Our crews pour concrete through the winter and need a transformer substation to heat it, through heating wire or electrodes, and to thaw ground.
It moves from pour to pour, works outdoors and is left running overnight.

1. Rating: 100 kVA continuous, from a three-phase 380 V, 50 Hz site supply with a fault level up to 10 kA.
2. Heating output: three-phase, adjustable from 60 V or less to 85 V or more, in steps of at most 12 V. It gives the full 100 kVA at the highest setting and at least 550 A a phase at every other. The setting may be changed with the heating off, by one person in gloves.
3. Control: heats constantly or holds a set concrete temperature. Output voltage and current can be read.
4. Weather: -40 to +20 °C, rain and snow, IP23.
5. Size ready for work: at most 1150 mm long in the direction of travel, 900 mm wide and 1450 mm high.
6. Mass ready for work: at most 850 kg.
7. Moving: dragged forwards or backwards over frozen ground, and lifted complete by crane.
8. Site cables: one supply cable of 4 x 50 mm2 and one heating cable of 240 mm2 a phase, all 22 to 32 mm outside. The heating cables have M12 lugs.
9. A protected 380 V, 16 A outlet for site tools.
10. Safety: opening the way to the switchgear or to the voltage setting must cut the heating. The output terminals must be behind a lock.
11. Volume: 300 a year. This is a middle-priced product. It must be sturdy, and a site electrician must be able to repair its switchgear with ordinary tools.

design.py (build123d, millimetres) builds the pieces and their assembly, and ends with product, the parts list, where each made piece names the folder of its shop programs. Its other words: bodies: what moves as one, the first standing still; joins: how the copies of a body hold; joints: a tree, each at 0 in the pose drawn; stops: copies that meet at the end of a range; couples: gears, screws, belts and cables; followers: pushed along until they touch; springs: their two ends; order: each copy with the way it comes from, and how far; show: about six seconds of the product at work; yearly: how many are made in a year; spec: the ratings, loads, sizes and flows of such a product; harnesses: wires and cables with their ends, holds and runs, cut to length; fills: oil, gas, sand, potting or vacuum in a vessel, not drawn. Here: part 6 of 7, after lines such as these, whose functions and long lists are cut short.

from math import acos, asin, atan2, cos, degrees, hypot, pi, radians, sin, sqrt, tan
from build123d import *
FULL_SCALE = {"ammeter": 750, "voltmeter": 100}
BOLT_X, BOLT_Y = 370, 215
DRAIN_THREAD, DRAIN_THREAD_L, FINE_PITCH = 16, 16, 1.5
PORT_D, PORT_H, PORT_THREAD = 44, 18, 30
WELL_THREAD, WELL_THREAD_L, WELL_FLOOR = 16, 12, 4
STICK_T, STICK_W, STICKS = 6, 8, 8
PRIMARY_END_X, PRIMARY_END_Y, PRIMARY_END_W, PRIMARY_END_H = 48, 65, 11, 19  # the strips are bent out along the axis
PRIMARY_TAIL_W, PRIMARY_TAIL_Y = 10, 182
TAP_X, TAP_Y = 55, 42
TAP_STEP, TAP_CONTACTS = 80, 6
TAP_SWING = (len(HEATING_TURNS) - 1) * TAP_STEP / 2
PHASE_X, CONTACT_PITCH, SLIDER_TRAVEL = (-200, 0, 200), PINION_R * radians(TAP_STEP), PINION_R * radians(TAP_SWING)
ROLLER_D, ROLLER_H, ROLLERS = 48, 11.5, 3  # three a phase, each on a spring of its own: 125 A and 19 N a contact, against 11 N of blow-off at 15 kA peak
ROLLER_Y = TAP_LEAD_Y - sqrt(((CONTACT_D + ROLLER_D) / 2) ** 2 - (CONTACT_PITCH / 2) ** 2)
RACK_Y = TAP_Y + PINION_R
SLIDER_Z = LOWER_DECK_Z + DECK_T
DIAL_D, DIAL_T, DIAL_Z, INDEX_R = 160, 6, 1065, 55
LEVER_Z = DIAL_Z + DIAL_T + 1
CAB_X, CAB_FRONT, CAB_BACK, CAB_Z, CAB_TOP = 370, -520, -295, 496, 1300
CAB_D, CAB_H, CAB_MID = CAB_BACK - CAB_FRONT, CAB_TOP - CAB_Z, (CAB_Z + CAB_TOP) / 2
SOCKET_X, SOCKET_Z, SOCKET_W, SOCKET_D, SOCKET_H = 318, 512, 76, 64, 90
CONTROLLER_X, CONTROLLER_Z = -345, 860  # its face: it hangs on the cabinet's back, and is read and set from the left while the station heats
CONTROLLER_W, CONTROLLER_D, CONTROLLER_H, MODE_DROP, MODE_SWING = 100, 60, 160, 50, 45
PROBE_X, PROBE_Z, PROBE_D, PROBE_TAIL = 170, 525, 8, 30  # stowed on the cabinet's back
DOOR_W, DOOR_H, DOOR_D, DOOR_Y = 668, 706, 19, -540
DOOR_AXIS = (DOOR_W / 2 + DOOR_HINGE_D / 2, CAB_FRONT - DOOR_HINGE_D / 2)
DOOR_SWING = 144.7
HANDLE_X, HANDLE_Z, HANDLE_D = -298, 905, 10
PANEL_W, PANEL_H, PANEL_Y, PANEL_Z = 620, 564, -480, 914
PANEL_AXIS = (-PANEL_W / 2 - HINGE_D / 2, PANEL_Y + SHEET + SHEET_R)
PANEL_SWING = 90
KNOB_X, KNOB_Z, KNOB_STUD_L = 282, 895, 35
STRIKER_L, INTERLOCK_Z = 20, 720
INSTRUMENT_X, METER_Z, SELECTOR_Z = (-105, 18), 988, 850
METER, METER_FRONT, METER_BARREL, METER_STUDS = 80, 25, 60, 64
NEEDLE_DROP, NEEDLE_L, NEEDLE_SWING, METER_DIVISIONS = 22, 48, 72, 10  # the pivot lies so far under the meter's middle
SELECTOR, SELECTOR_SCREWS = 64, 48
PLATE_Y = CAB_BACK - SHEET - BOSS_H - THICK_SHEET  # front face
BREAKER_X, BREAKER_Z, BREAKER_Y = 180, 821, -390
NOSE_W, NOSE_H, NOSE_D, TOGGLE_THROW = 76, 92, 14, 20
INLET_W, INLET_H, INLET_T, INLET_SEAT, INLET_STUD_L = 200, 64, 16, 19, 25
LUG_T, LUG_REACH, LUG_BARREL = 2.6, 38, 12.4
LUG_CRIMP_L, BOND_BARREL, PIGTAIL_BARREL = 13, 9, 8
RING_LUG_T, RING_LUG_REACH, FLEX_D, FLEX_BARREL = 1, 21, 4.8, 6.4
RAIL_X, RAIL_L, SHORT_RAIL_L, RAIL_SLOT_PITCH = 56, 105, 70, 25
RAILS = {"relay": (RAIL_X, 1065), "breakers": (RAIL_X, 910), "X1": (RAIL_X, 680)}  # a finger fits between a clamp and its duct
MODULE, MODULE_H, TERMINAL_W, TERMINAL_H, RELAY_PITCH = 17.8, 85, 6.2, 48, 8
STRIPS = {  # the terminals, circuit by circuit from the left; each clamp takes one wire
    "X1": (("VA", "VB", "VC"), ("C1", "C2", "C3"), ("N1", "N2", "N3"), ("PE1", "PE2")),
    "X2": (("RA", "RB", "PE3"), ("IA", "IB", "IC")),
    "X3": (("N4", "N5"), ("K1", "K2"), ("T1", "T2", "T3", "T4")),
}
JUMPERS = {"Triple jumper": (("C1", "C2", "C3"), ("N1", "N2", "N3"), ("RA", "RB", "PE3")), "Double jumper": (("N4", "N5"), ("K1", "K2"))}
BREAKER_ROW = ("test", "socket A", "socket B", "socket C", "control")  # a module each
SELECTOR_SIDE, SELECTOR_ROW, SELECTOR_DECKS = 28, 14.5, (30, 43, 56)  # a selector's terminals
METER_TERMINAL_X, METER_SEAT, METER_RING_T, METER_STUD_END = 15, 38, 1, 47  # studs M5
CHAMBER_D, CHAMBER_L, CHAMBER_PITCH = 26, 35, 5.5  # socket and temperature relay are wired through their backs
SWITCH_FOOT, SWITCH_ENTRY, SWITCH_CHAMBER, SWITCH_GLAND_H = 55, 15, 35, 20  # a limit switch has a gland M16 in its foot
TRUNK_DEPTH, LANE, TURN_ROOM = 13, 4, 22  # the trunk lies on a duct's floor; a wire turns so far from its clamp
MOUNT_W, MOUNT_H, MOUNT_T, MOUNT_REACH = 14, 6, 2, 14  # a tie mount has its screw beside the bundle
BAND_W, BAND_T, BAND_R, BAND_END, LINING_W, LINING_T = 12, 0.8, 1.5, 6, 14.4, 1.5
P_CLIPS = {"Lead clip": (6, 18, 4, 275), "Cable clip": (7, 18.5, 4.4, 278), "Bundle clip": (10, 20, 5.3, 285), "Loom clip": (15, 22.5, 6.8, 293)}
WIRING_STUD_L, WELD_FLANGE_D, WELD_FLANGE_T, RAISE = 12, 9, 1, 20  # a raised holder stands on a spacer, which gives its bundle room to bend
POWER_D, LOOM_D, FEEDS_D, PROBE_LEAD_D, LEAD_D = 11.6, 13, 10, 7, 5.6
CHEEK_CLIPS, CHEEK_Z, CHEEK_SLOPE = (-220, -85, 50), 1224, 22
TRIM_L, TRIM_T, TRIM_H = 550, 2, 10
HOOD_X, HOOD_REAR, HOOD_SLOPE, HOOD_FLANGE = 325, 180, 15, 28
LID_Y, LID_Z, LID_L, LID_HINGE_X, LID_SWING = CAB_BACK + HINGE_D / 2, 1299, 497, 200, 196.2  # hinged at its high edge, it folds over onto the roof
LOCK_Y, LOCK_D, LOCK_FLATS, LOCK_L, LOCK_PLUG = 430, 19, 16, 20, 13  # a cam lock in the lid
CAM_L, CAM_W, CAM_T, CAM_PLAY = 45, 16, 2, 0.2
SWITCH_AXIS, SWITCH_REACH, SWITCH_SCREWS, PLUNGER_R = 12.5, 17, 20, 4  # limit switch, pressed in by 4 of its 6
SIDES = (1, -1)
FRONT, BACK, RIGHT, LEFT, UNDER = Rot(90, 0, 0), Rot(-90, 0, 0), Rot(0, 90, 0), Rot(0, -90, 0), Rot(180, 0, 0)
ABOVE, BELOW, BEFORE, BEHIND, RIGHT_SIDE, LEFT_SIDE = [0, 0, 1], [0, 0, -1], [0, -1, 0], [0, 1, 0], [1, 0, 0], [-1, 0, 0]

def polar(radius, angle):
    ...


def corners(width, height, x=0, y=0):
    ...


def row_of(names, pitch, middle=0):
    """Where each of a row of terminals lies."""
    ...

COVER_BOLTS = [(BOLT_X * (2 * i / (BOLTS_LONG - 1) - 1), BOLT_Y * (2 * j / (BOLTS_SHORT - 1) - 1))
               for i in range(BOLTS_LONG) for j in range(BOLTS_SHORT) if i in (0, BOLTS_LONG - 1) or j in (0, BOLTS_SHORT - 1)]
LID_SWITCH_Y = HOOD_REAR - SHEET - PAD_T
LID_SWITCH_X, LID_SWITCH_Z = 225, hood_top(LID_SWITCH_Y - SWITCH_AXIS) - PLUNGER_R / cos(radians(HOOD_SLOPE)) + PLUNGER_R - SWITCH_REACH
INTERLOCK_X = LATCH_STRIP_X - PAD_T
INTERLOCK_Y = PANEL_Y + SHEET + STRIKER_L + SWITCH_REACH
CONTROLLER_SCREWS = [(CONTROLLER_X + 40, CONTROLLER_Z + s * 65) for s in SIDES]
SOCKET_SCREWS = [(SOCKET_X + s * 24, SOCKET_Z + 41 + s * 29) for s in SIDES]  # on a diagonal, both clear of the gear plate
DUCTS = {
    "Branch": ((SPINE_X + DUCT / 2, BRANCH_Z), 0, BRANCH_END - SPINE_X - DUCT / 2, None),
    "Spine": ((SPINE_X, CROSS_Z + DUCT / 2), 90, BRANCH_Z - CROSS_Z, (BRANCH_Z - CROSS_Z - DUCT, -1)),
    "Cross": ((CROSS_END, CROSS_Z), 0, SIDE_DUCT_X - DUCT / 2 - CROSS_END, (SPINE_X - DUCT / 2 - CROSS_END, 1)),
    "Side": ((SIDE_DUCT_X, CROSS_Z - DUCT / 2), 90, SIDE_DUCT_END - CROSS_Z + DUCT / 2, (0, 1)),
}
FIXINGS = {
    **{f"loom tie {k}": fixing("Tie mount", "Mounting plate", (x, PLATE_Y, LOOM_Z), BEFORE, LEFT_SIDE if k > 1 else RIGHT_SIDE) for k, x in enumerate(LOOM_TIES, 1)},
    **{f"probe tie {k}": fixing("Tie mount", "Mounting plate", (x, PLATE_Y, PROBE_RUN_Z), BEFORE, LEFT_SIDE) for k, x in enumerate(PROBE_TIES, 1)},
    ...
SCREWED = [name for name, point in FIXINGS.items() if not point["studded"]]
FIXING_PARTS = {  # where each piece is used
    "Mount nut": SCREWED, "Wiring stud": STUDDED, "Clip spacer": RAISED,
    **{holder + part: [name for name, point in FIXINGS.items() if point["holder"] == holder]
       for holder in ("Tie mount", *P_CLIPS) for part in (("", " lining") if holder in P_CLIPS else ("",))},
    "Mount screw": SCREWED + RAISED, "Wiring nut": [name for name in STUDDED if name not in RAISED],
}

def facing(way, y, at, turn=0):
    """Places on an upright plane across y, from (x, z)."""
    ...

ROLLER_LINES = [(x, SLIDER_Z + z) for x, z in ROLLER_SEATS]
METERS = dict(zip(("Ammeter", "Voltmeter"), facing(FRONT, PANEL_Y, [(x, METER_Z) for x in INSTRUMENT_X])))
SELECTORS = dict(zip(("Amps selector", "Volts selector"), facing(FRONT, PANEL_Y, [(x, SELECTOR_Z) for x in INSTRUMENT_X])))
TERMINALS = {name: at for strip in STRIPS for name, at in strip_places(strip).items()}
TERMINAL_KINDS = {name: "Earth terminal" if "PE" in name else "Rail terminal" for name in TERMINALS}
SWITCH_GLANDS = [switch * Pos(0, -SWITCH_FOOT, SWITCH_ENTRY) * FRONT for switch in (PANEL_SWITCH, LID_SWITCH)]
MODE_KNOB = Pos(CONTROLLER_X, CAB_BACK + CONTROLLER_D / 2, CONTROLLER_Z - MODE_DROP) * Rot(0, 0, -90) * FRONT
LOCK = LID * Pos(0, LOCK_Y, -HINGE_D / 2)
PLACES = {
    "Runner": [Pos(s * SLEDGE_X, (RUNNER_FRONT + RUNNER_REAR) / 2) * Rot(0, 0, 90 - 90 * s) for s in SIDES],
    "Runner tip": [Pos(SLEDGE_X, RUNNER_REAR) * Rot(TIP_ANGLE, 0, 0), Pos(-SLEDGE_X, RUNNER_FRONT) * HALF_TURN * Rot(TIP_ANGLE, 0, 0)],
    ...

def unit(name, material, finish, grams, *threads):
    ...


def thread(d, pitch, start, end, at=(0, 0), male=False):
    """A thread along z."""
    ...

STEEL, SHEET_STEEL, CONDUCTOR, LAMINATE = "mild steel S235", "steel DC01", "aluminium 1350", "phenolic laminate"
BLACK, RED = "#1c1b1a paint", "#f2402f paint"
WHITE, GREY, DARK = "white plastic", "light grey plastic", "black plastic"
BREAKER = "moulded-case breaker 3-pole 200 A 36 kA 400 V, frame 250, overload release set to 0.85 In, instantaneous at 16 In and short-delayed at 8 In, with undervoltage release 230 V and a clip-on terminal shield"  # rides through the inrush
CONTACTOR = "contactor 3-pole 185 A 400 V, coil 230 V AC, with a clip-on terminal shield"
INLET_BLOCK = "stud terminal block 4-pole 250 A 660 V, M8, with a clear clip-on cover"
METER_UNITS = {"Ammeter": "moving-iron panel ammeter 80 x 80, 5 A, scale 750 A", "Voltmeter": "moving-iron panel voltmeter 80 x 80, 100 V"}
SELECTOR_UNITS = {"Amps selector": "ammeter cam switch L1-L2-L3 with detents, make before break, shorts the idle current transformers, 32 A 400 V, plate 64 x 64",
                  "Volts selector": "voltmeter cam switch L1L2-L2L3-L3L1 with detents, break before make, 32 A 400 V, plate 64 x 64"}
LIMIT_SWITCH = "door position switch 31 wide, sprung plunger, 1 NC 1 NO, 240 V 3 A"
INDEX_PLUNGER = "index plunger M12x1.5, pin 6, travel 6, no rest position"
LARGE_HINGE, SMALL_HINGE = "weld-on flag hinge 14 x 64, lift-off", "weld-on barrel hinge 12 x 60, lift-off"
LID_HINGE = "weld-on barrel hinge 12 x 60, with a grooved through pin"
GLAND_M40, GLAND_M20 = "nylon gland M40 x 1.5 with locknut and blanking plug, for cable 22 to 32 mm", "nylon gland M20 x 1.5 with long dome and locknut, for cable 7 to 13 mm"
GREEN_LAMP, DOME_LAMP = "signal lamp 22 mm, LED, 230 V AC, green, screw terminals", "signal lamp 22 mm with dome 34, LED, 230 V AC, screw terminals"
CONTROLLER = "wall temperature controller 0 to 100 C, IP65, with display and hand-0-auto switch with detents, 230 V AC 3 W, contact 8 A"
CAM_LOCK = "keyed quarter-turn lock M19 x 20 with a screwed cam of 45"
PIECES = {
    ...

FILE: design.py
    "Outlet spring washer": unit("conical spring washer M12, DIN 6796, 13 x 29 x 3", "spring steel, zinc plated", "zinc steel", 12.2),
    "Outlet washer": unit("large washer M12, ISO 7093, 13 x 37 x 3", "zinc steel", "zinc steel", 22),
    "Riser washer": unit("copper-clad aluminium contact washer M20, 21 x 48 x 2", "aluminium and copper", "copper", 13),
    **dict.fromkeys(("Input top spring washer", "Input lead spring washer"), unit("spring lock washer M12, DIN 127 B, 12.2 x 21.1 x 2.5", "zinc steel", "zinc steel", 4)),
    **dict.fromkeys(("Pole spring washer", "Inlet spring washer"), unit("spring lock washer M8, DIN 127 B, 8.1 x 14.8 x 2", "zinc steel", "zinc steel", 1.64)),
    "Lever shim": unit("shim ring DIN 988 20 x 28 x 1", "steel", "steel", 2.3),
    "Drain ring": unit("sealing ring 16 x 20 x 1.5, copper", "copper", "copper", 1.5),
    "Port ring": unit("sealing ring 30 x 36 x 2, copper", "copper", "copper", 5.4),
    "Drain plug": unit("screw plug DIN910 M16x1.5, steel, hexagon head 17", STEEL, BLACK, 37.4, thread(16, 1.5, -1, -12, male=True)),
    "Filler plug": unit("screw plug DIN910 M30x1.5, steel, hexagon head 24", STEEL, "zinc steel", 135, thread(PORT_THREAD, 1.5, -2, -16, male=True)),
    "Relief valve": unit("two-way transformer relief valve, 30 kPa out and in, M30x1.5, with a swivelling hose spigot 10", "brass", "brass", 380, thread(PORT_THREAD, 1.5, -2, -16, male=True)),
    "Level indicator": unit("float oil level indicator for a tank cover, M30x1.5", "PA6", WHITE, 80, thread(PORT_THREAD, 1.5, -2, -16, male=True)),
    "Vent hose": unit("oil hose 9.5 x 15, cut to 195", "rubber NBR", "black rubber", 25),
    "Oil switch": unit("screw-in thermostat switch, opens at 95 C, 250 V 6 A, M16x1.5, stem 8 x 100, with a moulded silicone lead 2 x 0.75", "brass", "brass", 110, thread(WELL_THREAD, FINE_PITCH, 0, -10, male=True)),
    "Index body": unit(INDEX_PLUNGER, "zinc steel", "zinc steel", 16, thread(12, 1.5, -1, -20, male=True)),
    "Index pin": unit(INDEX_PLUNGER, "steel pin, blackened, with a pa6 knob", "black", 16),
    "Lever knob": unit("ball knob 25 with a stud M8 x 15", "steel stud with a pa6 knob", DARK, 20, thread(8, 1.25, 0, -15, male=True)),
    "Large gland": unit(GLAND_M40, "pa6", GREY, 80, thread(40, 1.5, 0, -14, male=True)),
    "Gland plug": unit(GLAND_M40, "pa6", GREY, 10),
    "Large gland nut": unit(GLAND_M40, "pa6", GREY, 10.4, thread(40, 1.5, 0, 9.5)),
    "Small gland": unit(GLAND_M20, "pa6", GREY, 18, thread(20, 1.5, 0, -9, male=True)),
    "Small gland nut": unit(GLAND_M20, "pa6", GREY, 2, thread(20, 1.5, 0, 6)),
    "Switch gland": unit("nylon cable gland M16 x 1.5, for cable 4.5 to 10 mm", "pa6", GREY, 6, thread(16, 1.5, 0, -8, male=True)),
    "Side lamp": unit(DOME_LAMP, "pa6", DARK, 13, thread(22, 1.5, 0, -27, male=True), thread(20, 1, 3, 8, male=True)),
    "Side lamp lens": unit(DOME_LAMP, "pc", "#2b2019 plastic", 6, thread(20, 1, 3, 9)),
    "Side lamp nut": unit(DOME_LAMP, "pa6", DARK, 2, thread(22, 1.5, 0, 5)),
    "Supply lamp": unit(GREEN_LAMP, "pa6", DARK, 13, thread(22, 1.5, 0, -27, male=True), thread(20, 1, 3, 8, male=True)),
    "Supply lamp lens": unit(GREEN_LAMP, "pc", "#3f6b2a plastic", 3.6, thread(20, 1, 3, 9)),
    "Supply lamp nut": unit(GREEN_LAMP, "pa6", DARK, 2, thread(22, 1.5, 0, 5)),
    "Service socket": unit("surface socket 16 A 400 V with sprung lid, IP44", "pa6", "#f0808a plastic", 220,
                           *[{"male": False, "d": 5, "pitch": 0.8, "from": [x - SOCKET_X, 0, z - SOCKET_Z], "to": [x - SOCKET_X, 12, z - SOCKET_Z]} for x, z in SOCKET_SCREWS]),
    "Probe clip": unit(f"self-adhesive cable clip {PROBE_D} mm, nylon", "pa6", DARK, 2),
    "Tie mount": unit("screw-on cable tie mount M5, for ties to 4.8 wide", "pa6", WHITE, 1),
    **{name + part: {**unit(f"P-clip {P_CLIPS[name][0]} mm with a long tab, band {BAND_W} wide, rubber-lined steel, M5", material, finish, grams), **more}
       for name, band, lining in (("Lead clip", 5.4, 0.7), ("Cable clip", 5.7, 0.8), ("Bundle clip", 6.5, 1.1), ("Loom clip", 7.5, 1.5))
       for part, material, finish, grams, more in (("", "zinc steel", "zinc steel", band, {}), (" lining", "rubber", "black rubber", lining, {"flexible": True}))},
    "Clip spacer": unit(f"hexagon spacer M5 x {RAISE}, threaded through, steel", "zinc steel", "zinc steel", 6, thread(5, 0.8, 0, RAISE)),
    "Temperature probe": unit("silicon temperature probe 1 kOhm, sheath 8 x 120", "stainless steel 304", "stainless steel", 25),
    "Door seal": unit("self-adhesive EPDM foam strip 10 x 8", "foam", "#c8362b rubber", 30),
    "Lid seal": unit("self-adhesive EPDM foam strip 10 x 6", "foam", "black rubber", 6),
    "Door hinge pin": unit(LARGE_HINGE, STEEL, RED, 53),
    "Door hinge socket": unit(LARGE_HINGE, STEEL, RED, 33),
    "Panel hinge pin": unit(SMALL_HINGE, STEEL, RED, 32),
    "Panel hinge socket": unit(SMALL_HINGE, STEEL, RED, 19),
    "Lid hinge pin": unit(LID_HINGE, STEEL, RED, 36),
    "Lid hinge socket": unit(LID_HINGE, STEEL, RED, 17),
    "Star knob": unit("seven-lobe knob 40 with a stud M8 x 35", "steel stud with a pa6 knob", DARK, 36, thread(8, 1.25, 0, -KNOB_STUD_L, male=True)),
    **{f"{name} case": unit(kind, "PC V0", WHITE, 220, *[thread(4, 0.7, 0, -10, at, True) for at in corners(METER_STUDS, METER_STUDS)],
                            *[thread(5, 0.8, -METER_SEAT, -METER_STUD_END, (s * METER_TERMINAL_X, 0), True) for s in SIDES]) for name, kind in METER_UNITS.items()},
    **{f"{name} needle": unit(kind, "aluminium", "black paint", 0.3) for name, kind in METER_UNITS.items()},
    **{f"{name} cover": unit(kind, "PC V0", "dark grey plastic", 11) for name, kind in METER_UNITS.items()},
    **{f"{name} glass": unit(kind, "glass", "clear", 12) for name, kind in METER_UNITS.items()},
    **{f"{name} plate": unit(kind, "abs", WHITE, 26, *[thread(4, 0.7, -2, -9, at, True) for at in corners(SELECTOR_SCREWS, SELECTOR_SCREWS)]) for name, kind in SELECTOR_UNITS.items()},
    **{f"{name} body": unit(kind, "pa6", DARK, 213, *[thread(4, 0.7, -2, -14, at) for at in corners(SELECTOR_SCREWS, SELECTOR_SCREWS)]) for name, kind in SELECTOR_UNITS.items()},
    **{f"{name} knob": unit(kind, "pa6", "dark grey plastic", 16) for name, kind in SELECTOR_UNITS.items()},
    "Limit switch": unit(LIMIT_SWITCH, "pa6-gf30", DARK, 90, {"male": False, "d": 16, "pitch": 1.5, "from": [0, -SWITCH_FOOT, SWITCH_ENTRY], "to": [0, 10 - SWITCH_FOOT, SWITCH_ENTRY]}),
    "Switch plunger": unit(LIMIT_SWITCH, "stainless steel", "steel", 8),
    "Standoff": unit("busbar insulator 40 high M8", "BMC with brass inserts", "red plastic", 79.2, thread(8, 1.25, 0, 14), thread(8, 1.25, 40, 26)),
    "Tall standoff": unit("busbar insulator 80 high M8", "BMC with brass inserts", "red plastic", 165, thread(8, 1.25, 0, 14), thread(8, 1.25, 80, 66)),
    "Current transformer": unit("current transformer 750/5, window 40.5 x 10.5", "PC V0 with iron and copper", DARK, 351,
                                {"male": False, "d": 4, "pitch": 0.7, "from": [0, 16, 15], "to": [0, 52.5, 15]}),
    "Breaker case": unit(BREAKER, "BMC", WHITE, 1900),
    "Breaker pad": unit(BREAKER, "silver-plated copper", "silver", 17, thread(8, 1.25, 0, -4)),
    "Breaker toggle": unit(BREAKER, "pa6", "dark grey plastic", 8),
    "Breaker shield": unit(BREAKER, "PC V0", GREY, 52),
    "Contactor": unit(CONTACTOR, "BMC with iron and copper", "dark grey plastic", 3600),
    "Contactor pad": unit(CONTACTOR, "silver-plated copper", "silver", 17, thread(8, 1.25, 0, -4)),
    "Contactor shield": unit(CONTACTOR, "PC V0", GREY, 56),
    "Inlet block": unit(INLET_BLOCK, "bakelite", DARK, 380),
    "Inlet cover": unit(INLET_BLOCK, "PC V0", "clear", 52),
    "Inlet guard": unit(INLET_BLOCK, "PC V0", "clear", 21),
    "Inlet stud": unit(INLET_BLOCK, "brass, tinned", "tin", 18, thread(8, 1.25, INLET_SEAT, INLET_SEAT + INLET_STUD_L, male=True)),
    "DIN rail": unit(f"DIN rail 35 x 7.5, slotted, {RAIL_L} long", "galvanised steel DX51D", "zinc steel", 36),
    "Short DIN rail": unit(f"DIN rail 35 x 7.5, slotted, {SHORT_RAIL_L} long", "galvanised steel DX51D", "zinc steel", 24),
    "Overload relay": unit("rail thermal overload relay 3-pole, 4 to 6 A, class 10, hand reset, 1 NC 230 V 3 A", "PA6-GF30 V0 with bimetal", GREY, 260),
    "Temperature relay": unit(CONTROLLER, "PC V0 with boards", GREY, 520,
                              *[{"male": False, "d": 5, "pitch": 0.8, "from": [x - CONTROLLER_X, 0, z - CONTROLLER_Z], "to": [x - CONTROLLER_X, 12, z - CONTROLLER_Z]}
                                for x, z in CONTROLLER_SCREWS]),
    "Mode knob": unit(CONTROLLER, "pa6", DARK, 4),
    "Control breaker": unit("circuit breaker 1-pole C6 230 V, 10 kA", "PA6-GF30 V0", GREY, 67),
    "Socket breaker": unit("residual-current circuit breaker with overload release (RCBO), 3-pole C16, 30 mA, 400 V, 10 kA", "PA6-GF30 V0", GREY, 380),
    "Rail terminal": unit("rail terminal 4 mm2 32 A", "PA6-GF30 V0", GREY, 8.7),
    "Earth terminal": unit("rail earth terminal 4 mm2, bonded to the rail", "PA6-GF30 V0", "#9fc23c plastic", 12),
    **{name: unit(f"plug-in jumper {len(rows[0])}-pole for rail terminals, pitch {TERMINAL_W}, 32 A", "copper with a pa6 grip", "red plastic", len(rows[0])) for name, rows in JUMPERS.items()},
    "Partition": unit("partition plate 2 mm for a 35 mm rail", "PA6-GF30 V0", "orange plastic", 5),
    "End stop": unit("end stop for a 35 mm rail, 8 wide", "pa6", GREY, 7, thread(4, 0.7, 7.5, 23.5)),
    **{f"{name} {part}": unit(f"slotted wire duct 30 x 30 with cover, cut to {length:g}", "PVC", "grey plastic", round(grams * length))
       for name, (_, _, length, _) in DUCTS.items() for part, grams in (("duct", 0.14), ("duct cover", 0.06))},
    "Edge trim": unit(f"clip-on edge trim for 2 mm sheet, cut to {TRIM_L}", "rubber EPDM", "black rubber", 30),
    **dict.fromkeys(("Socket grommet", "Hood grommet", "Relay grommet", "Vent grommet"), unit("rubber grommet for a 20 mm hole, 20 x 15, 2 mm panel", "rubber", "black rubber", 2)),
    "Lock barrel": unit(CAM_LOCK, "zinc die-cast", "chrome", 21, thread(LOCK_D, 1, 0, -LOCK_L, male=True)),
    "Lock plug": unit(CAM_LOCK, "zinc die-cast", "chrome", 15, thread(5, 0.8, -LOCK_L - CAM_PLAY, -13)),
    "Lock nut": unit(CAM_LOCK, "zinc steel", "zinc steel", 3, thread(LOCK_D, 1, 0, 3)),
    "Lock cam": unit(CAM_LOCK, "zinc steel", "zinc steel", 13, thread(5, 0.8, 0, 6, male=True)),
}


# Joints and order of assembly

def some(name, first, last):
    return tuple(f"{name}-{k}" for k in range(first, last + 1))


def every(*names):
    """All copies of these pieces; a name that ends in a number is that copy alone, and a tuple stands for its names."""
    names = [name for entry in names for name in (entry if isinstance(entry, tuple) else [entry])]
    return [copy for name in names for copy in (some(name, 1, len(PLACES[name])) if name in PLACES else [name])]


def joined(how, base, *names):
    """Joins each piece's copies to those of the base, which share them out evenly and in turn."""
    bases = every(base)
    return [[copy, bases[k * len(bases) // len(every(name))], how] for name in names for k, copy in enumerate(every(name))]


OUT = [0, -460, 0]  # through the door's opening
UP_OUT = [0, 0, 200]  # out of the open hood
LID_NORMAL = [0, *polar(1, 90 - HOOD_SLOPE)]
UNDER_LID = [-c for c in LID_NORMAL]


def put(way, travel, *steps):
    """One step for each name or tuple of names."""
    return [{"put": every(step), "from": way, "travel": travel} for step in steps]


def led(path, *steps):
    """As put, by several straight moves, from the place outward."""
    return [{"put": step["put"], "path": path} for step in put(None, None, *steps)]


def group(name, first, *steps):
    return {"group": name, "steps": [{"put": every(first)}, *steps]}


def hung(name, joint, angle, way, travel=26):
    """A door goes onto its pins while it is open."""
    return {"put": [f"@{name}"], "turn": {"at": joint["at"], "axis": joint["axis"], "angle": angle}, "from": way, "travel": travel}


def coil_groups(k):
    """Tails and stubs are welded before wood or pressboard is near; an outer end ring is then hooked over its tail."""
    stubs = some("Tap stub", TAP_CONTACTS * (k - 1) + 1, TAP_CONTACTS * k)
    halves = [group(f"{half} half {k}", f"{name}-{k}", *put(ABOVE, 60, taps))
              for half, name, taps in (("lower", "Heating winding", stubs[1::2]), ("upper", "Upper heating winding", stubs[::2]))]
    hook = [0, PRIMARY_END_Y - PRIMARY_TAIL_Y, 0]
    return [*halves, group(f"coil {k}", f"Primary winding-{k}",
                           *put(BEFORE, 30, f"Primary tail-{k}"),
                           *put(ABOVE, 400, f"@lower half {k}", f"Break ring-{k}", f"@upper half {k}"), *put(BEFORE, 30, f"Primary tail-{k + 3}"),
                           *put(ABOVE, 400, f"Coil former-{k}", some("Duct stick", STICKS * (k - 1) + 1, STICKS * k)),
                           *led([hook, [0, 0, -30]], f"End ring-{k}"), *led([hook, [0, 0, 30]], f"End ring-{k + 3}"),
                           *put(BELOW, 30, f"Inner end ring-{k}"), *put(ABOVE, 30, f"Inner end ring-{k + 3}"))]


def bar_groups(k):
    """A link with its bolt, and its bar, whose current transformer goes on over the straight top end."""
    return [group(f"flexible {k}", f"Flexible link-{k}", *put(BEHIND, 50, f"Outlet washer-{k + 3}", f"Outlet bolt-{k + 3}")),
            group(f"bar {k}", f"Output bar-{k}", *put(ABOVE, 280, f"Current transformer-{k}"), *put(BEHIND, 50, f"Outlet washer-{k}", f"Outlet bolt-{k}"),
                  *put(BEFORE, 60, f"Transformer screw-{k}", (f"Bar fuse stud-{k}", f"Bar fuse-{k}"),
                       f"Outlet lug-{k}", f"Outlet washer-{k + 6}", f"Outlet spring washer-{k}", f"Outlet nut-{k}"))]


def parts(units, *names):
    """These parts of each unit."""
    return tuple(f"{owner} {name}" for owner in units for name in names)


def cover_row(name, way):
    """The copies on that side of the tank; the corners count with its ends."""
    sides = [[x / BOLT_X, 0, 0] if abs(x) == BOLT_X else [0, y / BOLT_Y, 0] for x, y in COVER_BOLTS]
    return tuple(copy for copy, side in zip(every(name), sides) if side == way)


def bushing_steps(name):
    return [*put(ABOVE, 250, *(f"{name} {part}" for part in ("gasket", "insulator", "stem", "seal", "cap", "cap nut", "lock nut"))),
            *put(BELOW, 100, *(f"{name} {part}" for part in ("cushion", "lower insulator", "collar washer", "collar nut")))]


def strip_copies():
    """The terminals and partitions of each strip, from left to right."""
    row = [(strip, kind) for strip, circuits in STRIPS.items() for kind in [kind for names in circuits for kind in ("Partition", *(TERMINAL_KINDS[name] for name in names))][1:]]
    kinds = [kind for _, kind in row]
    return {name: [f"{kind}-{kinds[:k + 1].count(kind)}" for k, (strip, kind) in enumerate(row) if strip == name] for name in STRIPS}


def fixed_on(piece):
    return [name for name, point in FIXINGS.items() if point["on"] == piece]


def used_at(pieces, names):
    """The copies of these pieces at these fixings."""
    return tuple(f"{piece}-{FIXING_PARTS[piece].index(name) + 1}" for name in names for piece in pieces if name in FIXING_PARTS[piece])


def anchors(*names):
    """The weld studs or clinch nuts of these fixings."""
    return used_at(("Wiring stud", "Mount nut"), names)


def holders(*names):
    """What goes onto the anchors, step by step."""
    layers = (("Clip spacer",), ("Tie mount", *(clip + part for clip in P_CLIPS for part in ("", " lining"))), ("Wiring nut", "Mount screw"))
    return [copies for pieces in layers for copies in [used_at(pieces, names)] if copies]


def pole_bolts(first, last):
    return [some(name, first, last) for name in ("Pole washer", "Pole spring washer", "Pole bolt")]


STRIP_COPIES = strip_copies()
CHEEK_FIXINGS, REAR_FIXINGS = fixed_on("Hood")[:len(CHEEK_CLIPS)], fixed_on("Hood")[len(CHEEK_CLIPS):]
TERMINAL_COPIES = dict(zip(TERMINALS, (copy for copies in STRIP_COPIES.values() for copy in copies if "terminal" in copy)))
DOOR_JOINT = {"name": "door", "type": "hinge", "on": "frame", "moves": "door", "at": [*DOOR_AXIS, CAB_MID], "axis": ABOVE,
              "range": [0, DOOR_SWING], "after": {"handle": 90}, "lifts_off": True}
PANEL_JOINT = {"name": "panel", "type": "hinge", "on": "frame", "moves": "panel", "at": [*PANEL_AXIS, PANEL_Z], "axis": BELOW, "range": [0, PANEL_SWING],
               "after": {"handle": 90, "door": 140, "knob": 90}}
LID_JOINT = {"name": "lid", "type": "hinge", "on": "frame", "moves": "lid", "at": [0, LID_Y, LID_Z], "axis": RIGHT_SIDE, "range": [0, LID_SWING], "holds_by": "hand"}
ROLLER_ROW = list(enumerate(ROLLER_LINES, 1))

JOINTS = [
    DOOR_JOINT,
    # The handle stays latched by its weight and the seal's squeeze; the knob by its wave washer, and its tongue's weight turns it toward shut
    {"name": "handle", "type": "hinge", "on": "door", "moves": "handle", "at": [HANDLE_X, DOOR_Y, HANDLE_Z], "axis": BEFORE, "range": [0, 356.5], "holds_by": "hand"},
    PANEL_JOINT,
    {"name": "knob", "type": "hinge", "on": "panel", "moves": "knob", "at": [KNOB_X, PANEL_Y, KNOB_Z], "axis": BEFORE, "range": [0, 90],
     "holds_by": ["Knob wave washer-1", "Knob bush-1"]},
    LID_JOINT,
    {"name": "lock", "type": "hinge", "on": "lid", "moves": "lock", "at": list(LOCK.position), "axis": LID_NORMAL, "range": [0, 90], "holds_by": ["Lock plug-1", "Lock barrel-1"]},
    {"name": "tap", "type": "hinge", "on": "frame", "moves": "tap shaft", "at": [TAP_X, TAP_Y, DIAL_Z], "axis": ABOVE, "range": [-TAP_SWING, TAP_SWING],
     "after": {"index": 6}, "holds_by": ["Index pin-1", "Tap dial-1"]},
    # The plunger's own spring seats the index pin, and the limit switches' own springs return their plungers
    {"name": "index", "type": "slide", "on": "tap shaft", "moves": "index pin", "at": [TAP_X, TAP_Y - INDEX_R, LEVER_Z], "axis": ABOVE, "range": [0, 6]},
    {"name": "slider", "type": "slide", "on": "frame", "moves": "tap slider", "at": [TAP_X, RACK_Y, SLIDER_Z], "axis": LEFT_SIDE, "range": [-SLIDER_TRAVEL, SLIDER_TRAVEL]},
    *[{"name": f"roller {k}", "type": "slide", "on": "tap slider", "moves": f"roller {k}", "at": [x, ROLLER_Y, z], "axis": BEHIND, "range": [-3, 0]} for k, (x, z) in ROLLER_ROW],
    {"name": "breaker", "type": "slide", "on": "frame", "moves": "toggle", "at": [BREAKER_X, PANEL_Y, BREAKER_Z], "axis": ABOVE, "range": [0, TOGGLE_THROW],
     "holds_by": ["Breaker toggle-1", "Breaker case-1"]},
    *[{"name": name.lower(), "type": "hinge", "on": "panel", "moves": name.lower(), "at": list(place.position), "axis": BEHIND, "range": [-60, 60],
       "holds_by": [f"{name} knob-1", f"{name} body-1"]} for name, place in SELECTORS.items()],
    *[{"name": name, "type": "hinge", "on": "panel", "moves": f"{name} needle", "at": [x, PANEL_Y - METER_FRONT + 3, METER_Z - NEEDLE_DROP], "axis": BEHIND,
       "range": [0, NEEDLE_SWING], "holds_by": "load"} for name, x in zip(FULL_SCALE, INSTRUMENT_X)],
    {"name": "mode", "type": "hinge", "on": "frame", "moves": "mode knob", "at": list(MODE_KNOB.position), "axis": RIGHT_SIDE, "range": [-MODE_SWING, MODE_SWING],
     "holds_by": ["Mode knob-1", "Temperature relay-1"]},
    {"name": "panel switch", "type": "slide", "on": "frame", "moves": "panel plunger", "at": [INTERLOCK_X - SWITCH_AXIS, INTERLOCK_Y, INTERLOCK_Z],
     "axis": BEFORE, "range": [-2, 4]},
    {"name": "lid switch", "type": "slide", "on": "frame", "moves": "lid plunger", "at": [LID_SWITCH_X, LID_SWITCH_Y - SWITCH_AXIS, LID_SWITCH_Z], "axis": ABOVE, "range": [-2, 4]},
]

JOINS = [
    # Steel is MAG welded, the stainless plate with 309L wire, and weld studs are shot on; the tank's seams are oil-tight
    *joined("weld", "Runner", "Runner tip", "Mirrored runner tip"), *joined("weld", "Bridge", "Bridge rim"),
    *joined("weld", "Runner-1", "Bridge", "Bridge rim"), *joined("weld", "Runner-2", "Bridge", "Bridge rim"),
    *joined("weld", "Tank floor", "Tank foot", "Locating pin", "Tank wall", "Drain wall"),
    *joined("weld", "Tank wall", "Drain wall", "Tank flange", "Plate holder-1", "Right arm", "Arm post-1", *some("Cooling rib", 4, 5), "Fin wall"),
    *joined("weld", "Drain wall", "Tank flange", "Plate holder-2", "Left arm", "Arm post-2", "Drain boss", "Earth boss", *some("Cooling rib", 1, 3), "Fin wall"),
    *joined("weld", "Fin wall", "Fin tie"),
    *joined("weld", "Right arm", "Arm post-1"), *joined("weld", "Left arm", "Arm post-2"),
    *joined("weld", "Tank cover", "Bushing plate", "Lifting eye", "Hanger boss", "Port boss", "Thermometer well", "Tap sleeve", "Hood stud", "Bond stud-7"),
    *joined("weld", "Tap sleeve", "Tap dial"),
    *joined("weld", "Upper beam", *some("Cleat stud", 1, 3)), *joined("weld", "Comb beam", *some("Cleat stud", 4, 5)),
    *joined("weld", "Cabinet shell", "Cabinet back", "Cabinet floor", "Cabinet roof", "Door rim", "Hinge strip", "Panel stop", "Latch strip",
            "Door hinge pin", *some("Bond stud", 1, 2), "Bond stud-4", "Bond stud-8"),
    *joined("weld", "Cabinet back", "Cabinet floor", "Cabinet roof", "Panel stop", "Bond stud-3", "Bond stud-6", "Bond stud-10", "Screw boss", "Hood sill"),
    *joined("weld", "Cabinet roof", "Lid hinge pin"), *joined("weld", "Hinge strip", "Panel hinge pin", "Panel stop"),
    *joined("weld", "Door", "Door hinge socket", "Handle bush", "Door tab", "Bond stud-9"), *joined("weld", "Handle", "Handle collar", "Padlock tab"),
    *joined("weld", "Inner panel", "Panel hinge socket", "Striker", "Knob bush", "Knob stop", "Bond stud-5"), *joined("weld", "Hood lid", "Lid hinge socket", "Lid grip", "Bond stud-11"),
    *joined("weld", "Hood", "Lid keeper", "Hood bracket", "Switch pad-2"), *joined("weld", "Latch strip", "Switch pad-1"),
    *joined("weld", "Cabinet shell", "Bracket stud"), *joined("weld", "Power cleat ledge", "Cabinet back", "Power cleat bolt"),
    *[join for name, point in FIXINGS.items() for join in joined("press" if name in SCREWED else "weld", point["on"], anchors(name))],
    # Aluminium leads are TIG welded to the bared ends and loops of the strips, outside the coils
    *joined("weld", "Primary winding", some("Primary tail", 1, 3), some("Primary tail", 4, 6)), *joined("weld", "Star bar", some("Primary tail", 1, 3)),
    *joined("weld", some("Primary tail", 4, 6), "Primary stub"),
    *joined("weld", "Upper heating winding", tuple(every("Tap stub")[::2])), *joined("weld", "Heating winding", tuple(every("Tap stub")[1::2])),
    *joined("weld", "Short delta link", some("Upper heating winding", 1, 2), some("Heating winding", 2, 3)),
    *joined("weld", "Long delta link", "Upper heating winding-3", "Heating winding-1"), *joined("weld", "Upper heating winding", ("Riser A", "Riser B", "Riser C")),
    # Varnish and bands bind each coil
    *joined("glue", "Primary winding", "Coil former", "Duct stick", some("Inner end ring", 1, 3), some("Inner end ring", 4, 6)), *joined("glue", "Coil former", "Coil wedge"),
    *[join for half in ("Heating winding", "Upper heating winding") for join in joined("glue", half, "Duct stick", "Break ring")],
    *joined("glue", ("Heating winding", "Upper heating winding"), "End ring"), *joined("glue", "End ring", "Coil block"), *joined("glue", "Inner end ring", "Coil block"),
    *joined("glue", "Bearer", "Bearer buffer"),
    *[[liner, beam, "glue"] for liner, beam in zip(every("Yoke liner"), every("Lower beam", "Upper beam", "Comb beam"))],
    *joined("press", "Tap dial", "Stop pin"), *joined("press", "Tap shaft", "Drive pin"), *joined("press", "Relief valve", "Vent hose"),
    *joined("press", "Mounting plate", "Gear nut", "Rail nut", "Duct nut"), *joined("press", "Breaker saddle", "Saddle nut"),
    *joined("glue", "Door", "Door seal", "Window pane-1"), *joined("glue", "Hood", "Window pane-2"),  # the panes are bedded in silicone
    *joined("glue", parts(METERS, "cover"), parts(METERS, "case"), parts(METERS, "glass")),
    *[[copy, rail, "snap"] for copies, rail in zip(STRIP_COPIES.values(), every("DIN rail-3", "Short DIN rail")) for copy in copies],
    *[[jumper, TERMINAL_COPIES[name], "press"] for kind, rows in JUMPERS.items() for jumper, names in zip(every(kind), rows) for name in names],
    *joined("glue", "Cabinet back", "Probe clip", "Lid seal"),
    *joined("clamp", "Probe clip", "Temperature probe"), *joined("clamp", "Cabinet back", "Edge trim"), *joined("clamp", "Inlet block", "Inlet cover", "Inlet guard"),
    *joined("clamp", "Breaker case", "Breaker shield"), *joined("clamp", "Contactor pad-5", "Contactor shield"),
    *[[f"{name} duct cover-1", f"{name} duct-1", "snap"] for name in DUCTS], *joined("snap", "Lid hinge pin", "Hinge clip"),
]

# Each weldment is coated before anything else is fitted to it; the active part is dried before it is tanked
ORDER = [
    {"put": every("Runner")},
    *put(ABOVE, 200, ("Runner tip", "Mirrored runner tip"), "Bridge", "Bridge rim"),
    group("tank", "Tank floor",
          *put(BELOW, 50, "Tank foot"), *put(ABOVE, 900, "Locating pin", "Tank wall", "Drain wall"), *put(ABOVE, 30, "Tank flange"),
          *put(BEFORE, 60, "Cooling rib", "Arm post", ("Right arm", "Left arm")), *put(BEHIND, 60, "Fin wall", "Fin tie"),
          *put(RIGHT_SIDE, 60, "Plate holder-1"), *put(LEFT_SIDE, 60, ("Plate holder-2", "Drain boss", "Earth boss"), "Drain ring", "Drain plug")),
    *put(ABOVE, 100, "@tank"), *put(BELOW, 80, "Foot bolt"), *put(ABOVE, 30, "Foot washer", "Foot nut"),

    *[step for k in (1, 2, 3) for step in coil_groups(k)],
    group("slider", "Tap slider", *put(BEHIND, 80, "Contact spring", "Roller pusher", *(tuple(every("Contact roller")[k::ROLLERS]) for k in range(ROLLERS)))),
    group("tap changer", "Lower tap deck",
          *put(ABOVE, 60, "Deck pillar", "@slider", "Tap pinion", "Upper tap deck"), *put(BELOW, 80, "Tap contact"), *put(ABOVE, 30, "Tap washer", "Tap nut")),
    group("shaft", "Tap shaft", {"put": every("Shaft seal"), "in_place": "opened"}),
    group("cover", "Tank cover",
          *put(BELOW, 30, "Bushing plate", "Hanger boss"),
          *put(ABOVE, 110, ("Lifting eye", "Port boss", "Thermometer well", "Tap sleeve", "Hood stud", "Bond stud-7", *anchors("oil clip 4")), "Tap dial", "Stop pin"),
          *bushing_steps("Output"), *bushing_steps("Input"), *put(BELOW, 40, "Primary lug", "Input lead washer", "Input lead spring washer", "Input lead nut"),
          *put(BELOW, 130, "Deck stud", "Deck nut", some("Deck washer", 1, 4), "@tap changer", some("Deck washer", 5, 8), "Deck lock nut"),
          *put(ABOVE, 200, "@shaft"), *put(BEFORE, 60, "Drive pin-1"), *put(ABOVE, 40, "Lever shim", "Tap lever"),
          *put(RIGHT_SIDE, 120, "Drive pin-2"), *put(ABOVE, 40, ("Index body", "Index pin"), "Lever knob"),
          *put(BELOW, 130, "Hanger stud", "Hanger nut")),

    group("front beam", "Upper beam", *put(BEFORE, 20, some("Cleat stud", 1, 3))),
    group("rear beam", "Comb beam", *put(BEHIND, 20, some("Cleat stud", 4, 5))),
    group("active part", "Yoke-1",
          *put(ABOVE, 200, ("Outer limb", "Centre limb")),
          *put(BEFORE, 60, "Yoke liner-1", "Lower beam-1"), *put(BEHIND, 60, "Yoke liner-2", "Lower beam-2"), *put(ABOVE, 100, some("Clamp spacer", 1, 2)),
          *put(BEFORE, 240, some("Clamp stud", 1, 2), some("Clamp washer", 1, 2), some("Clamp nut", 1, 2)), *put(BEHIND, 60, some("Clamp washer", 3, 4), some("Clamp nut", 3, 4)),
          *put(BELOW, 60, "Bearer", "Bearer buffer", "Bearer washer", "Bearer bolt"), *put(ABOVE, 30, "Bearer nut", some("Coil block", 1, 6)),
          *put(ABOVE, 600, "@coil 1", "@coil 2", "@coil 3", "Coil wedge", "Tie rod", "Phase barrier"), *put(BELOW, 30, some("Tie nut", 1, 4)),
          *put(ABOVE, 200, "Yoke-2", some("Coil block", 7, 12), some("Yoke liner", 3, 4), "@front beam", "@rear beam", some("Clamp spacer", 3, 4)),
          *put(ABOVE, 30, some("Tie nut", 5, 8)), *put(ABOVE, 120, "Core earth"),
          *put(BEFORE, 240, some("Clamp stud", 3, 4), some("Clamp washer", 5, 6), some("Clamp nut", 5, 6)), *put(BEHIND, 60, some("Clamp washer", 7, 8), some("Clamp nut", 7, 8)),
          *put(ABOVE, 120, "Yoke strap", ("Hanger washer", "Core earth screw")), *put(BELOW, 20, "Core earth nut"),
          *put(BEHIND, 120, "Lead comb", some("Cleat washer", 4, 5), some("Cleat nut", 4, 5)),
          *put(BEFORE, 120, "Star bar", "Primary stub", "Short delta link", "Riser cleat", ("Riser A", "Riser B", "Riser C"), "Long delta link", "Cleat cap",
               some("Cleat washer", 1, 3), some("Cleat nut", 1, 3)),
          *put(ABOVE, 120, "Riser washer", "@cover"), *put(BELOW, 25, "Hanger lock nut"),
          *[step for k, aside in ((1, 57), (2, 57), (3, 72)) for part, drop in (("washer", 32), ("spring washer", 28), ("nut", 23))
            for step in led([[0, 0, -drop], [aside, 0, 0], [0, -150, 0]], f"Output lead {part}-{k}")]),
    *put(ABOVE, 20, "Cover gasket", "Gasket stop"), *put(ABOVE, 900, "@active part"), *put(ABOVE, 50, "Cover bolt"),
    *[step for way in (BEFORE, BEHIND, RIGHT_SIDE, LEFT_SIDE) for step in led([[0, 0, -20], [70 * c for c in way]], cover_row("Cover washer", way), cover_row("Cover nut", way))],
    *put(ABOVE, 120, "Port ring", ("Filler plug", "Relief valve", "Level indicator", "Oil switch")),

    # The gear plate is wired on the bench: its ducts are filled and shut before breaker and contactor cover them
    group("saddle", "Breaker saddle", *put(BEHIND, 20, "Saddle nut"), *put(RIGHT_SIDE, 20, anchors("saddle tie"))),
    *[group(f"link {k}", f"Pole link-{k}", *put(BEHIND, 20, f"Take-off lug-{k}", f"Take-off screw-{k}")) for k in (1, 2, 3)],
    group("gear plate", "Mounting plate",
          *put(BEHIND, 20, ("Gear nut", "Rail nut", "Duct nut", *anchors(*fixed_on("Mounting plate")))), *put(BEFORE, 160, ("DIN rail", "Short DIN rail"), "Rail screw"),
          *put(BEFORE, 60, *(copy for copies in STRIP_COPIES.values() for copy in copies)), *put(LEFT_SIDE, 20, tuple(every("End stop")[1::2])),
          *put(RIGHT_SIDE, 110, "Overload relay", "Socket breaker", "Control breaker"), *put(RIGHT_SIDE, 20, tuple(every("End stop")[::2])),
          *put(BEFORE, 90, ("End stop screw", *JUMPERS), *(f"{name} duct" for name in DUCTS), "Duct screw", *holders(*fixed_on("Mounting plate")),
               "Inlet board", ("Inlet block", "Inlet stud"), "Inlet screw", "Inlet guard", "Bond lug-2", "Ring lug-2",
               *(f"{name} duct cover" for name in DUCTS), ("Standoff", "Tall standoff")), *put(BEHIND, 20, "Standoff bolt"),
          *put(BEFORE, 160, "@saddle", "Saddle screw"), *put(LEFT_SIDE, 30, *holders("saddle tie")),
          *put(BEFORE, 160, ("Breaker case", "Breaker pad", "Breaker toggle"), "Breaker screw", ("Contactor", "Contactor pad"), "Contactor screw",
               "@link 1", "@link 2", "@link 3", *pole_bolts(7, 12), ("Inlet lug", *some("Pole lug", 1, 3)), *pole_bolts(1, 3), "Ring lug-1", some("Inlet nut", 1, 4),
               "Site lug", "Inlet washer", "Inlet spring washer", some("Inlet nut", 5, 8))),
    group("latch strip", "Latch strip", *put(LEFT_SIDE, 20, "Switch pad-1")),
    group("ledge", "Power cleat ledge", *put(BELOW, 80, "Power cleat bolt")),
    group("back", "Cabinet back", *put(BEFORE, 40, anchors(*fixed_on("Cabinet back")[:-1])), *put(BEHIND, 40, "@ledge", anchors("hood clip 1"))),
    group("cabinet", "Cabinet shell",
          *put(BEFORE, 30, "Door rim-1", "Door rim-2", "Door hinge pin"), *put(BEHIND, 250, "Bond stud-8", "Panel stop", "Hinge strip", "@latch strip", "Cabinet floor", "@back"),
          *put(BEFORE, 250, ("Screw boss", "Panel hinge pin")), *put(LEFT_SIDE, 30, (*some("Bond stud", 1, 2), *anchors("lamp tie"))),
          *put(RIGHT_SIDE, 60, ("Bond stud-4", "Bracket stud")), *put(ABOVE, 30, "Cabinet roof"),
          *put(BEHIND, 80, ("Bond stud-3", "Bond stud-6", "Bond stud-10", "Lid hinge pin", "Hood sill"), ("Socket grommet", "Hood grommet", "Relay grommet"), "Probe clip", "Service socket"),
          *led([[0, -130, 0], [-30, 0, 0], [0, 0, 45], OUT], "Socket screw"), *put(ABOVE, 20, "Edge trim"),
          *led([[0, -30, 0], [60, 0, 0], OUT], *holders("probe tie 4")), *led([[0, -45, 0], [-30, 0, -30], OUT], *holders("hood tie 1", "hood tie 2")),
          *led([[0, 0, 80], OUT], "Gland plate"), *put(BELOW, 30, ("Gland plate bolt", "Large gland", "Small gland"), "Gland plug"),
          *led([[0, 0, 80], OUT], ("Gland plate nut", "Large gland nut", "Small gland nut")),
          *put(RIGHT_SIDE, 60, ("Side lamp", "Side lamp lens")), *put(LEFT_SIDE, 50, "Side lamp nut", *holders("lamp tie"))),
    *put(BEFORE, 60, "@cabinet"), *led([[0, 0, 30], [0, -10, 0], [0, 0, 60], OUT], "Cabinet washer", "Cabinet bolt"), *put(BELOW, 50, "Cabinet nut"),
    *put(LEFT_SIDE, 40, "Earth lug", "Earth washer", "Earth bolt"), *put(BEHIND, 30, ("Pigtail lug", "Bond lug-3"), ("Bond nut-3", "Bond nut-6")),
    *put(ABOVE, 120, "Bond lug-4", "Bond nut-7"),
    *led([[0, -10, 0], [-24, 0, 0], OUT], "@gear plate"), *led([OUT], "Plate bolt"),
    *put(LEFT_SIDE, 50, ("Bond lug-1", "Ring lug-3"), some("Bond nut", 1, 2)), *led([[0, -35, 0], [0, 0, 20], OUT], "Inlet cover"),
    # Socket and temperature relay are wired through their grommets; the slack is then drawn back, and the clips are closed
    *put(BELOW, 110, "Temperature probe"), *put(BEHIND, 15, ("Temperature relay", "Mode knob")),
    *led([[0, -50, 0], [0, 0, -20], [60, 0, 0], OUT], "Relay screw", *holders("relay clip"), *holders("probe clip")),
    *led([[0, -65, 0], [-30, 0, 0], OUT], *holders("socket clip")),
    *[step for k in (1, 2, 3) for step in bar_groups(k)],
    *led([[0, 0, 44], OUT], "@flexible 1", "@flexible 2", "@flexible 3"),
    *led([[0, -75, 0], [0, 0, 30], OUT], "@bar 1", "@bar 2", "@bar 3"),
    *led([OUT], "Bar washer", "Bar bolt", some("Outlet washer", 10, 12), some("Outlet spring washer", 4, 6), some("Outlet nut", 4, 6)),
    *put(ABOVE, 50, "Output top washer", "Output top spring washer", "Output top nut"), *put(ABOVE, 80, "Power cleat-1", "Bushing lug"),
    *led([OUT], some("Pole lug", 4, 6), *pole_bolts(4, 6)),
    *put(ABOVE, 80, "Input top washer", "Input top spring washer", "Input top nut", "Power cleat-2", "Power cleat washer", "Power cleat nut"),
    group("panel switch", ("Limit switch-1", "Switch plunger-1"), *put(BEHIND, 20, "Switch gland-1")),
    *led([OUT], "@panel switch"), *led([[-37, 0, 0], OUT], some("Switch screw", 1, 2)), *led([[0, -65, 0], [-60, 0, 0], OUT], *holders("switch clip")),
    *led([OUT], "Breaker shield", "Contactor shield"),

    group("lid switch", ("Limit switch-2", "Switch plunger-2"), *put(BELOW, 20, "Switch gland-2")),
    group("hood", "Hood",
          *put(BELOW, 40, "Hood bracket"), *put(BEFORE, 50, "Lid keeper", "Switch pad-2", anchors(*REAR_FIXINGS)),
          *put(LEFT_SIDE, 30, anchors(*CHEEK_FIXINGS)), *put(BEFORE, 50, "@lid switch", some("Switch screw", 3, 4), "Window pane-2"),
          *put(BEHIND, 20, "Vent grommet", some("Window screw", 3, 4)), *put(BEFORE, 20, some("Window nut", 3, 4))),
    *put(ABOVE, 300, "@hood"),
    *led([[0, -30, 0], [-25, 0, 0], OUT], some("Hood bolt", 1, 2)), *led([[0, -30, 0], [25, 0, 0], OUT], some("Hood bolt", 3, 4)),
    *put(BEHIND, 30, "Hood nut", "Lid seal"), *put(ABOVE, 30, "Hood stud washer", "Hood stud nut"),
    *put(ABOVE, 40, *holders("oil clip 4")), *led([[0, -30, 0], UP_OUT], *holders(*REAR_FIXINGS)),
    *led([[-15, 0, 0], UP_OUT], *holders(*CHEEK_FIXINGS)), *put(BEHIND, 40, *holders("hood clip 1")), *put(BEHIND, 80, "Vent hose"),
    group("loom bracket", "Loom bracket", *put(BEFORE, 20, anchors("hinge clip 1"))),
    *led([[60, 0, 0], [0, -20, 0], [20, 0, 0], OUT], "@loom bracket"), *led([[25, 0, 0], [0, 0, 70], [40, 0, 0], OUT], "Bracket washer", "Bracket nut"),
    # The panel is wired on the bench too; its loom is led to the terminals once it hangs, and while it stands open
    group("panel", "Inner panel",
          *put(LEFT_SIDE, 20, "Panel hinge socket"), *put(BEHIND, 40, ("Striker", "Knob bush", "Knob stop", "Bond stud-5", *anchors(*fixed_on("Inner panel")))),
          *put(BEFORE, 40, "Star knob"), *put(BEHIND, 30, "Knob wave washer", "Knob nut-1", *holders(*fixed_on("Inner panel")[1:])),
          *put(BEFORE, 60, parts(METERS, "case", "needle", "cover", "glass"), ("Supply lamp", "Supply lamp lens"), parts(SELECTORS, "plate")),
          *put(BEHIND, 60, "Meter nut", "Supply lamp nut", parts(SELECTORS, "body"), "Flex lug-2", ("Bond nut-5", "Meter terminal nut"), *holders("hinge clip 2")),
          *put(BEFORE, 30, parts(SELECTORS, "knob"))),
    hung("panel", PANEL_JOINT, 80, ABOVE),
    *led([[0, -12, 0], [0, 0, -40], [0, 20, 0], [0, 0, -60], OUT], *holders("hinge clip 1")),
    *led([[25, 0, 0], [0, 0, -95], [35, 0, 0], [0, 0, -60], OUT], "Flex lug-1", "Bond nut-4"),
    *led([[0, 20, 0], [-20, 0, 0], [0, 0, 325], OUT], "Panel tongue", "Knob nut-2"),
    group("handle", "Handle", *put(BEHIND, 60, "Handle collar", "Padlock tab")),
    group("door", "Door",
          *put(RIGHT_SIDE, 20, "Door hinge socket"), *put(BEHIND, 30, "Bond stud-9"), *put(BEFORE, 60, "Handle bush", "Door tab", "@handle"),
          *put(BEHIND, 30, "Door seal", "Window pane-1", "Flex lug-4", "Bond nut-9"), *put(BEFORE, 20, some("Window screw", 1, 2)), *put(BEHIND, 20, some("Window nut", 1, 2))),
    hung("door", DOOR_JOINT, 90, ABOVE),
    *led([[0, 100, 0], [-150, 0, -85], [0, 170, 0], UP_OUT], "Flex lug-3", "Bond nut-8"),
    *led([[0, 20, 0], [100, 0, 0], [0, 0, 320], [0, 110, 0], [0, 0, -50], [0, 170, 0], UP_OUT], "Latch tongue", "Tongue nut"),
    group("lid", "Hood lid",
          *put(ABOVE, 20, "Lid hinge socket"), *put(BEHIND, 20, "Lid grip"), *put(UNDER_LID, 40, "Bond stud-11"), *put(LID_NORMAL, 40, ("Lock barrel", "Lock plug")),
          *put(UNDER_LID, 40, "Lock nut", "Lock cam", "Flex lug-6", "Bond nut-11")),
    # The lid lies on the roof while its bond is made fast
    *led([[0, 25, 0], UP_OUT], "Flex lug-5", "Bond nut-10"), hung("lid", LID_JOINT, 105, RIGHT_SIDE, 38), *put(ABOVE, 20, "Hinge clip"),
]


# Wiring

def spot(place, x=0, y=0, z=0):
    """A point of a piece, where its copy stands."""
    return list((place * Pos(x, y, z)).position)


def place_of(copy):
    name, k = copy.rsplit("-", 1)
    return PLACES[name][int(k) - 1]


def end(on, by, at, out, **more):
    return {"on": on, "by": by, "at": list(at), "out": list(out), **more}


def lug(copy, on, barrel=LUG_BARREL, stud=8, reach=LUG_REACH - LUG_CRIMP_L, **more):
    """A crimped lug that is drawn as a piece; its wire starts in the barrel."""
    return end(on, f"ring M{stud}", spot(place_of(copy), reach, 0, barrel / 2 + 0.1), place_of(copy).x_axis.direction, drawn=copy, **more)


def ring_lug(copy, on, barrel=FLEX_BARREL, **more):
    return lug(copy, on, barrel, reach=RING_LUG_REACH, **more)


def crimp(copy, on, floor, way=1, **more):
    """A lead that is crimped in a bore along the piece's z."""
    return end(on, "crimp", spot(place_of(copy), z=floor), place_of(copy).z_axis.direction * way, drawn=copy, **more)


def clamp(on, x, rail_z, side, high=MODULE_H, **more):
    """The upper or lower clamp of a rail device."""
    return end(on, "ferrule", (x, WIRE_Y, rail_z + side * high / 2), (0, 0, side), **more)


def terminals(side, *names, **more):
    """Upper or lower clamps of the strips, by the markers on their wires."""
    return {f"{name} {'top' if side > 0 else 'foot'}": clamp(TERMINAL_COPIES[name], *TERMINALS[name], side, TERMINAL_H, **more) for name in names}


def small_breaker(name, side):
    """A pole of the socket breaker or the control breaker; they are fed from below."""
    return clamp("Control breaker-1" if name == "control" else "Socket breaker-1", row_of(BREAKER_ROW, MODULE, RAIL_X)[name], RAILS["breakers"][1], side)


def clamp_row(on, place, pitch, *pins, **more):
    """Clamps side by side along the x of a place, whose z is the way out."""
    return end(on, "ferrule", place.position, place.z_axis.direction, pins={pin: spot(place, x) for pin, x in row_of(pins, pitch).items()}, **more)


def chamber(on, entry, after, *pins):
    """The terminals of a unit on the cabinet's back."""
    return clamp_row(on, facing(FRONT, CAB_BACK + CHAMBER_L, [entry])[0], CHAMBER_PITCH, *pins, after=after)


def selector(k, side, deck, row=1):
    at = (INSTRUMENT_X[k] + side * SELECTOR_SIDE, PANEL_Y + SELECTOR_DECKS[deck], SELECTOR_Z + row * SELECTOR_ROW)
    return end(f"{list(SELECTORS)[k]} body-1", "ferrule", at, (side, 0, 0))


def jacket_end(side, *names):
    """Where a cable is stripped for two terminals."""
    (left, z), (right, _) = (TERMINALS[name] for name in names)
    return {"by": "strip", "at": [(left + right) / 2, WIRE_Y, z + side * (TERMINAL_H / 2 + 30)], "along": [0, 0, -side]}


def ahead(node, run=TURN_ROOM):
    """The point so far in front of an end."""
    return tuple(Vector(node["at"]) + Vector(node["out"]) * run)


def ties(d, *names, **more):
    """Cable ties round a bundle of this diameter."""
    return {name: {"tie": copy, "at": spot(place_of(copy), z=MOUNT_H + d / 2), "along": list(place_of(copy).y_axis.direction), **more}
            for name in names for copy in used_at(["Tie mount"], [name])}


def clips(*names):
    """Each is closed round its bundle as it is put on."""
    return {name: {"by": copy, "at": spot(place_of(copy), z=BAND_T + LINING_T + P_CLIPS[kind][0] / 2), "along": list(place_of(copy).y_axis.direction), "after": copy}
            for name in names for kind in [FIXINGS[name]["holder"]] for copy in used_at([f"{kind} lining"], [name])}


def gland(copy, middle):
    return {"by": copy, "at": spot(place_of(copy), z=middle), "along": list(place_of(copy).z_axis.direction)}


def breakout(x, z, along, y=PLATE_Y - TRUNK_DEPTH):
    return {"at": [x, y, z], "along": along}


def dressed(*via, duct=None, **more):
    """A run that is bent by hand along its points, which give its length."""
    return {"via": via, "dressed": True, **({"in": f"{duct} duct-1"} if duct else {}), **more}


def hanging(*via, **more):
    """A run that takes its own shape; each free length is written after the end or hold that it starts from."""
    return {"via": via, **more}


def bent_length(points, radius):
    """Along a polyline with round corners."""
    legs = [Vector(b) - Vector(a) for a, b in zip(points, points[1:])]
    turns = [(radians(a.get_angle(b)) / 2, min(a.length, b.length) / 2) for a, b in zip(legs, legs[1:])]
    return round(sum(leg.length for leg in legs) - sum(2 * min(radius, room / tan(half)) * (tan(half) - half) for half, room in turns if half))


def harness(name, after, ends, runs, wires=(), holds=None, cables=(), radius=10):
    """radius is that of the dressed bends."""
    nodes = {**{key: node["at"] for key, node in (holds or {}).items()},
             **{key: ahead(node, FERRULE_L) if node["by"] == "ferrule" else node["at"] for key, node in ends.items()}}

    def measured(run):
        stops, via = [k for k, step in enumerate(run["via"]) if isinstance(step, str)], []
        for a, b in zip(stops, stops[1:]):
            first, *points, last = run["via"][a:b + 1]
            via += [first, bent_length([nodes[first], *points, nodes[last]], radius) if "dressed" in run else points.pop(0), *map(list, points)]
        return {**run, "via": [*via, run["via"][-1]]}

    entries = {"name": name, "after": after, "ends": ends, "holds": holds, "runs": [measured(run) for run in runs], "wires": wires, "cables": cables}
    return {key: entry for key, entry in entries.items() if entry}


def wire(net, start, stop, kind, amps=0):
    """An end without a pin's name has one pin only."""
    return [net, *(name if "." in name else f"{name}.1" for name in (start, stop)), kind, *[amps] * (amps > 0)]


def bond(name, after, start, stop, kind, run, radius=10):
    return harness(name, after, {run["via"][0]: start, run["via"][-1]: stop}, [run], [wire("PE", run["via"][0], run["via"][-1], kind)], radius=radius)


def switch_cable(switch, pins, side, *names):
    """Ends, runs, wires and cables of a switch's two cores, each of which takes its net's name from its terminal."""
    clamps, jacket = terminals(side, *names), f"{switch} jacket"
    cores = [[name, pin, str(k), colour, RELEASE_AMPS] for k, (name, pin, colour) in enumerate(zip(names, pins, ("brown", "black")), 1)]
    return ({**clamps, jacket: jacket_end(side, *names)}, [dressed(jacket, name) for name in clamps],
            [wire(net, f"{jacket}.{pin}", name, f"0.75 mm2 {colour} silicone", amps) for (net, _, pin, colour, amps), name in zip(cores, clamps)],
            [{"kind": "2x0.75 silicone cable", "d": LEAD_D, "from": switch, "to": jacket, "cores": cores}])


def limit_switch(k):
    """Its contact 13-14 is closed while the plunger is pressed."""
    return clamp_row(f"Limit switch-{k}", SWITCH_GLANDS[k - 1] * Pos(0, 0, -SWITCH_CHAMBER), CHAMBER_PITCH, "13", "14")
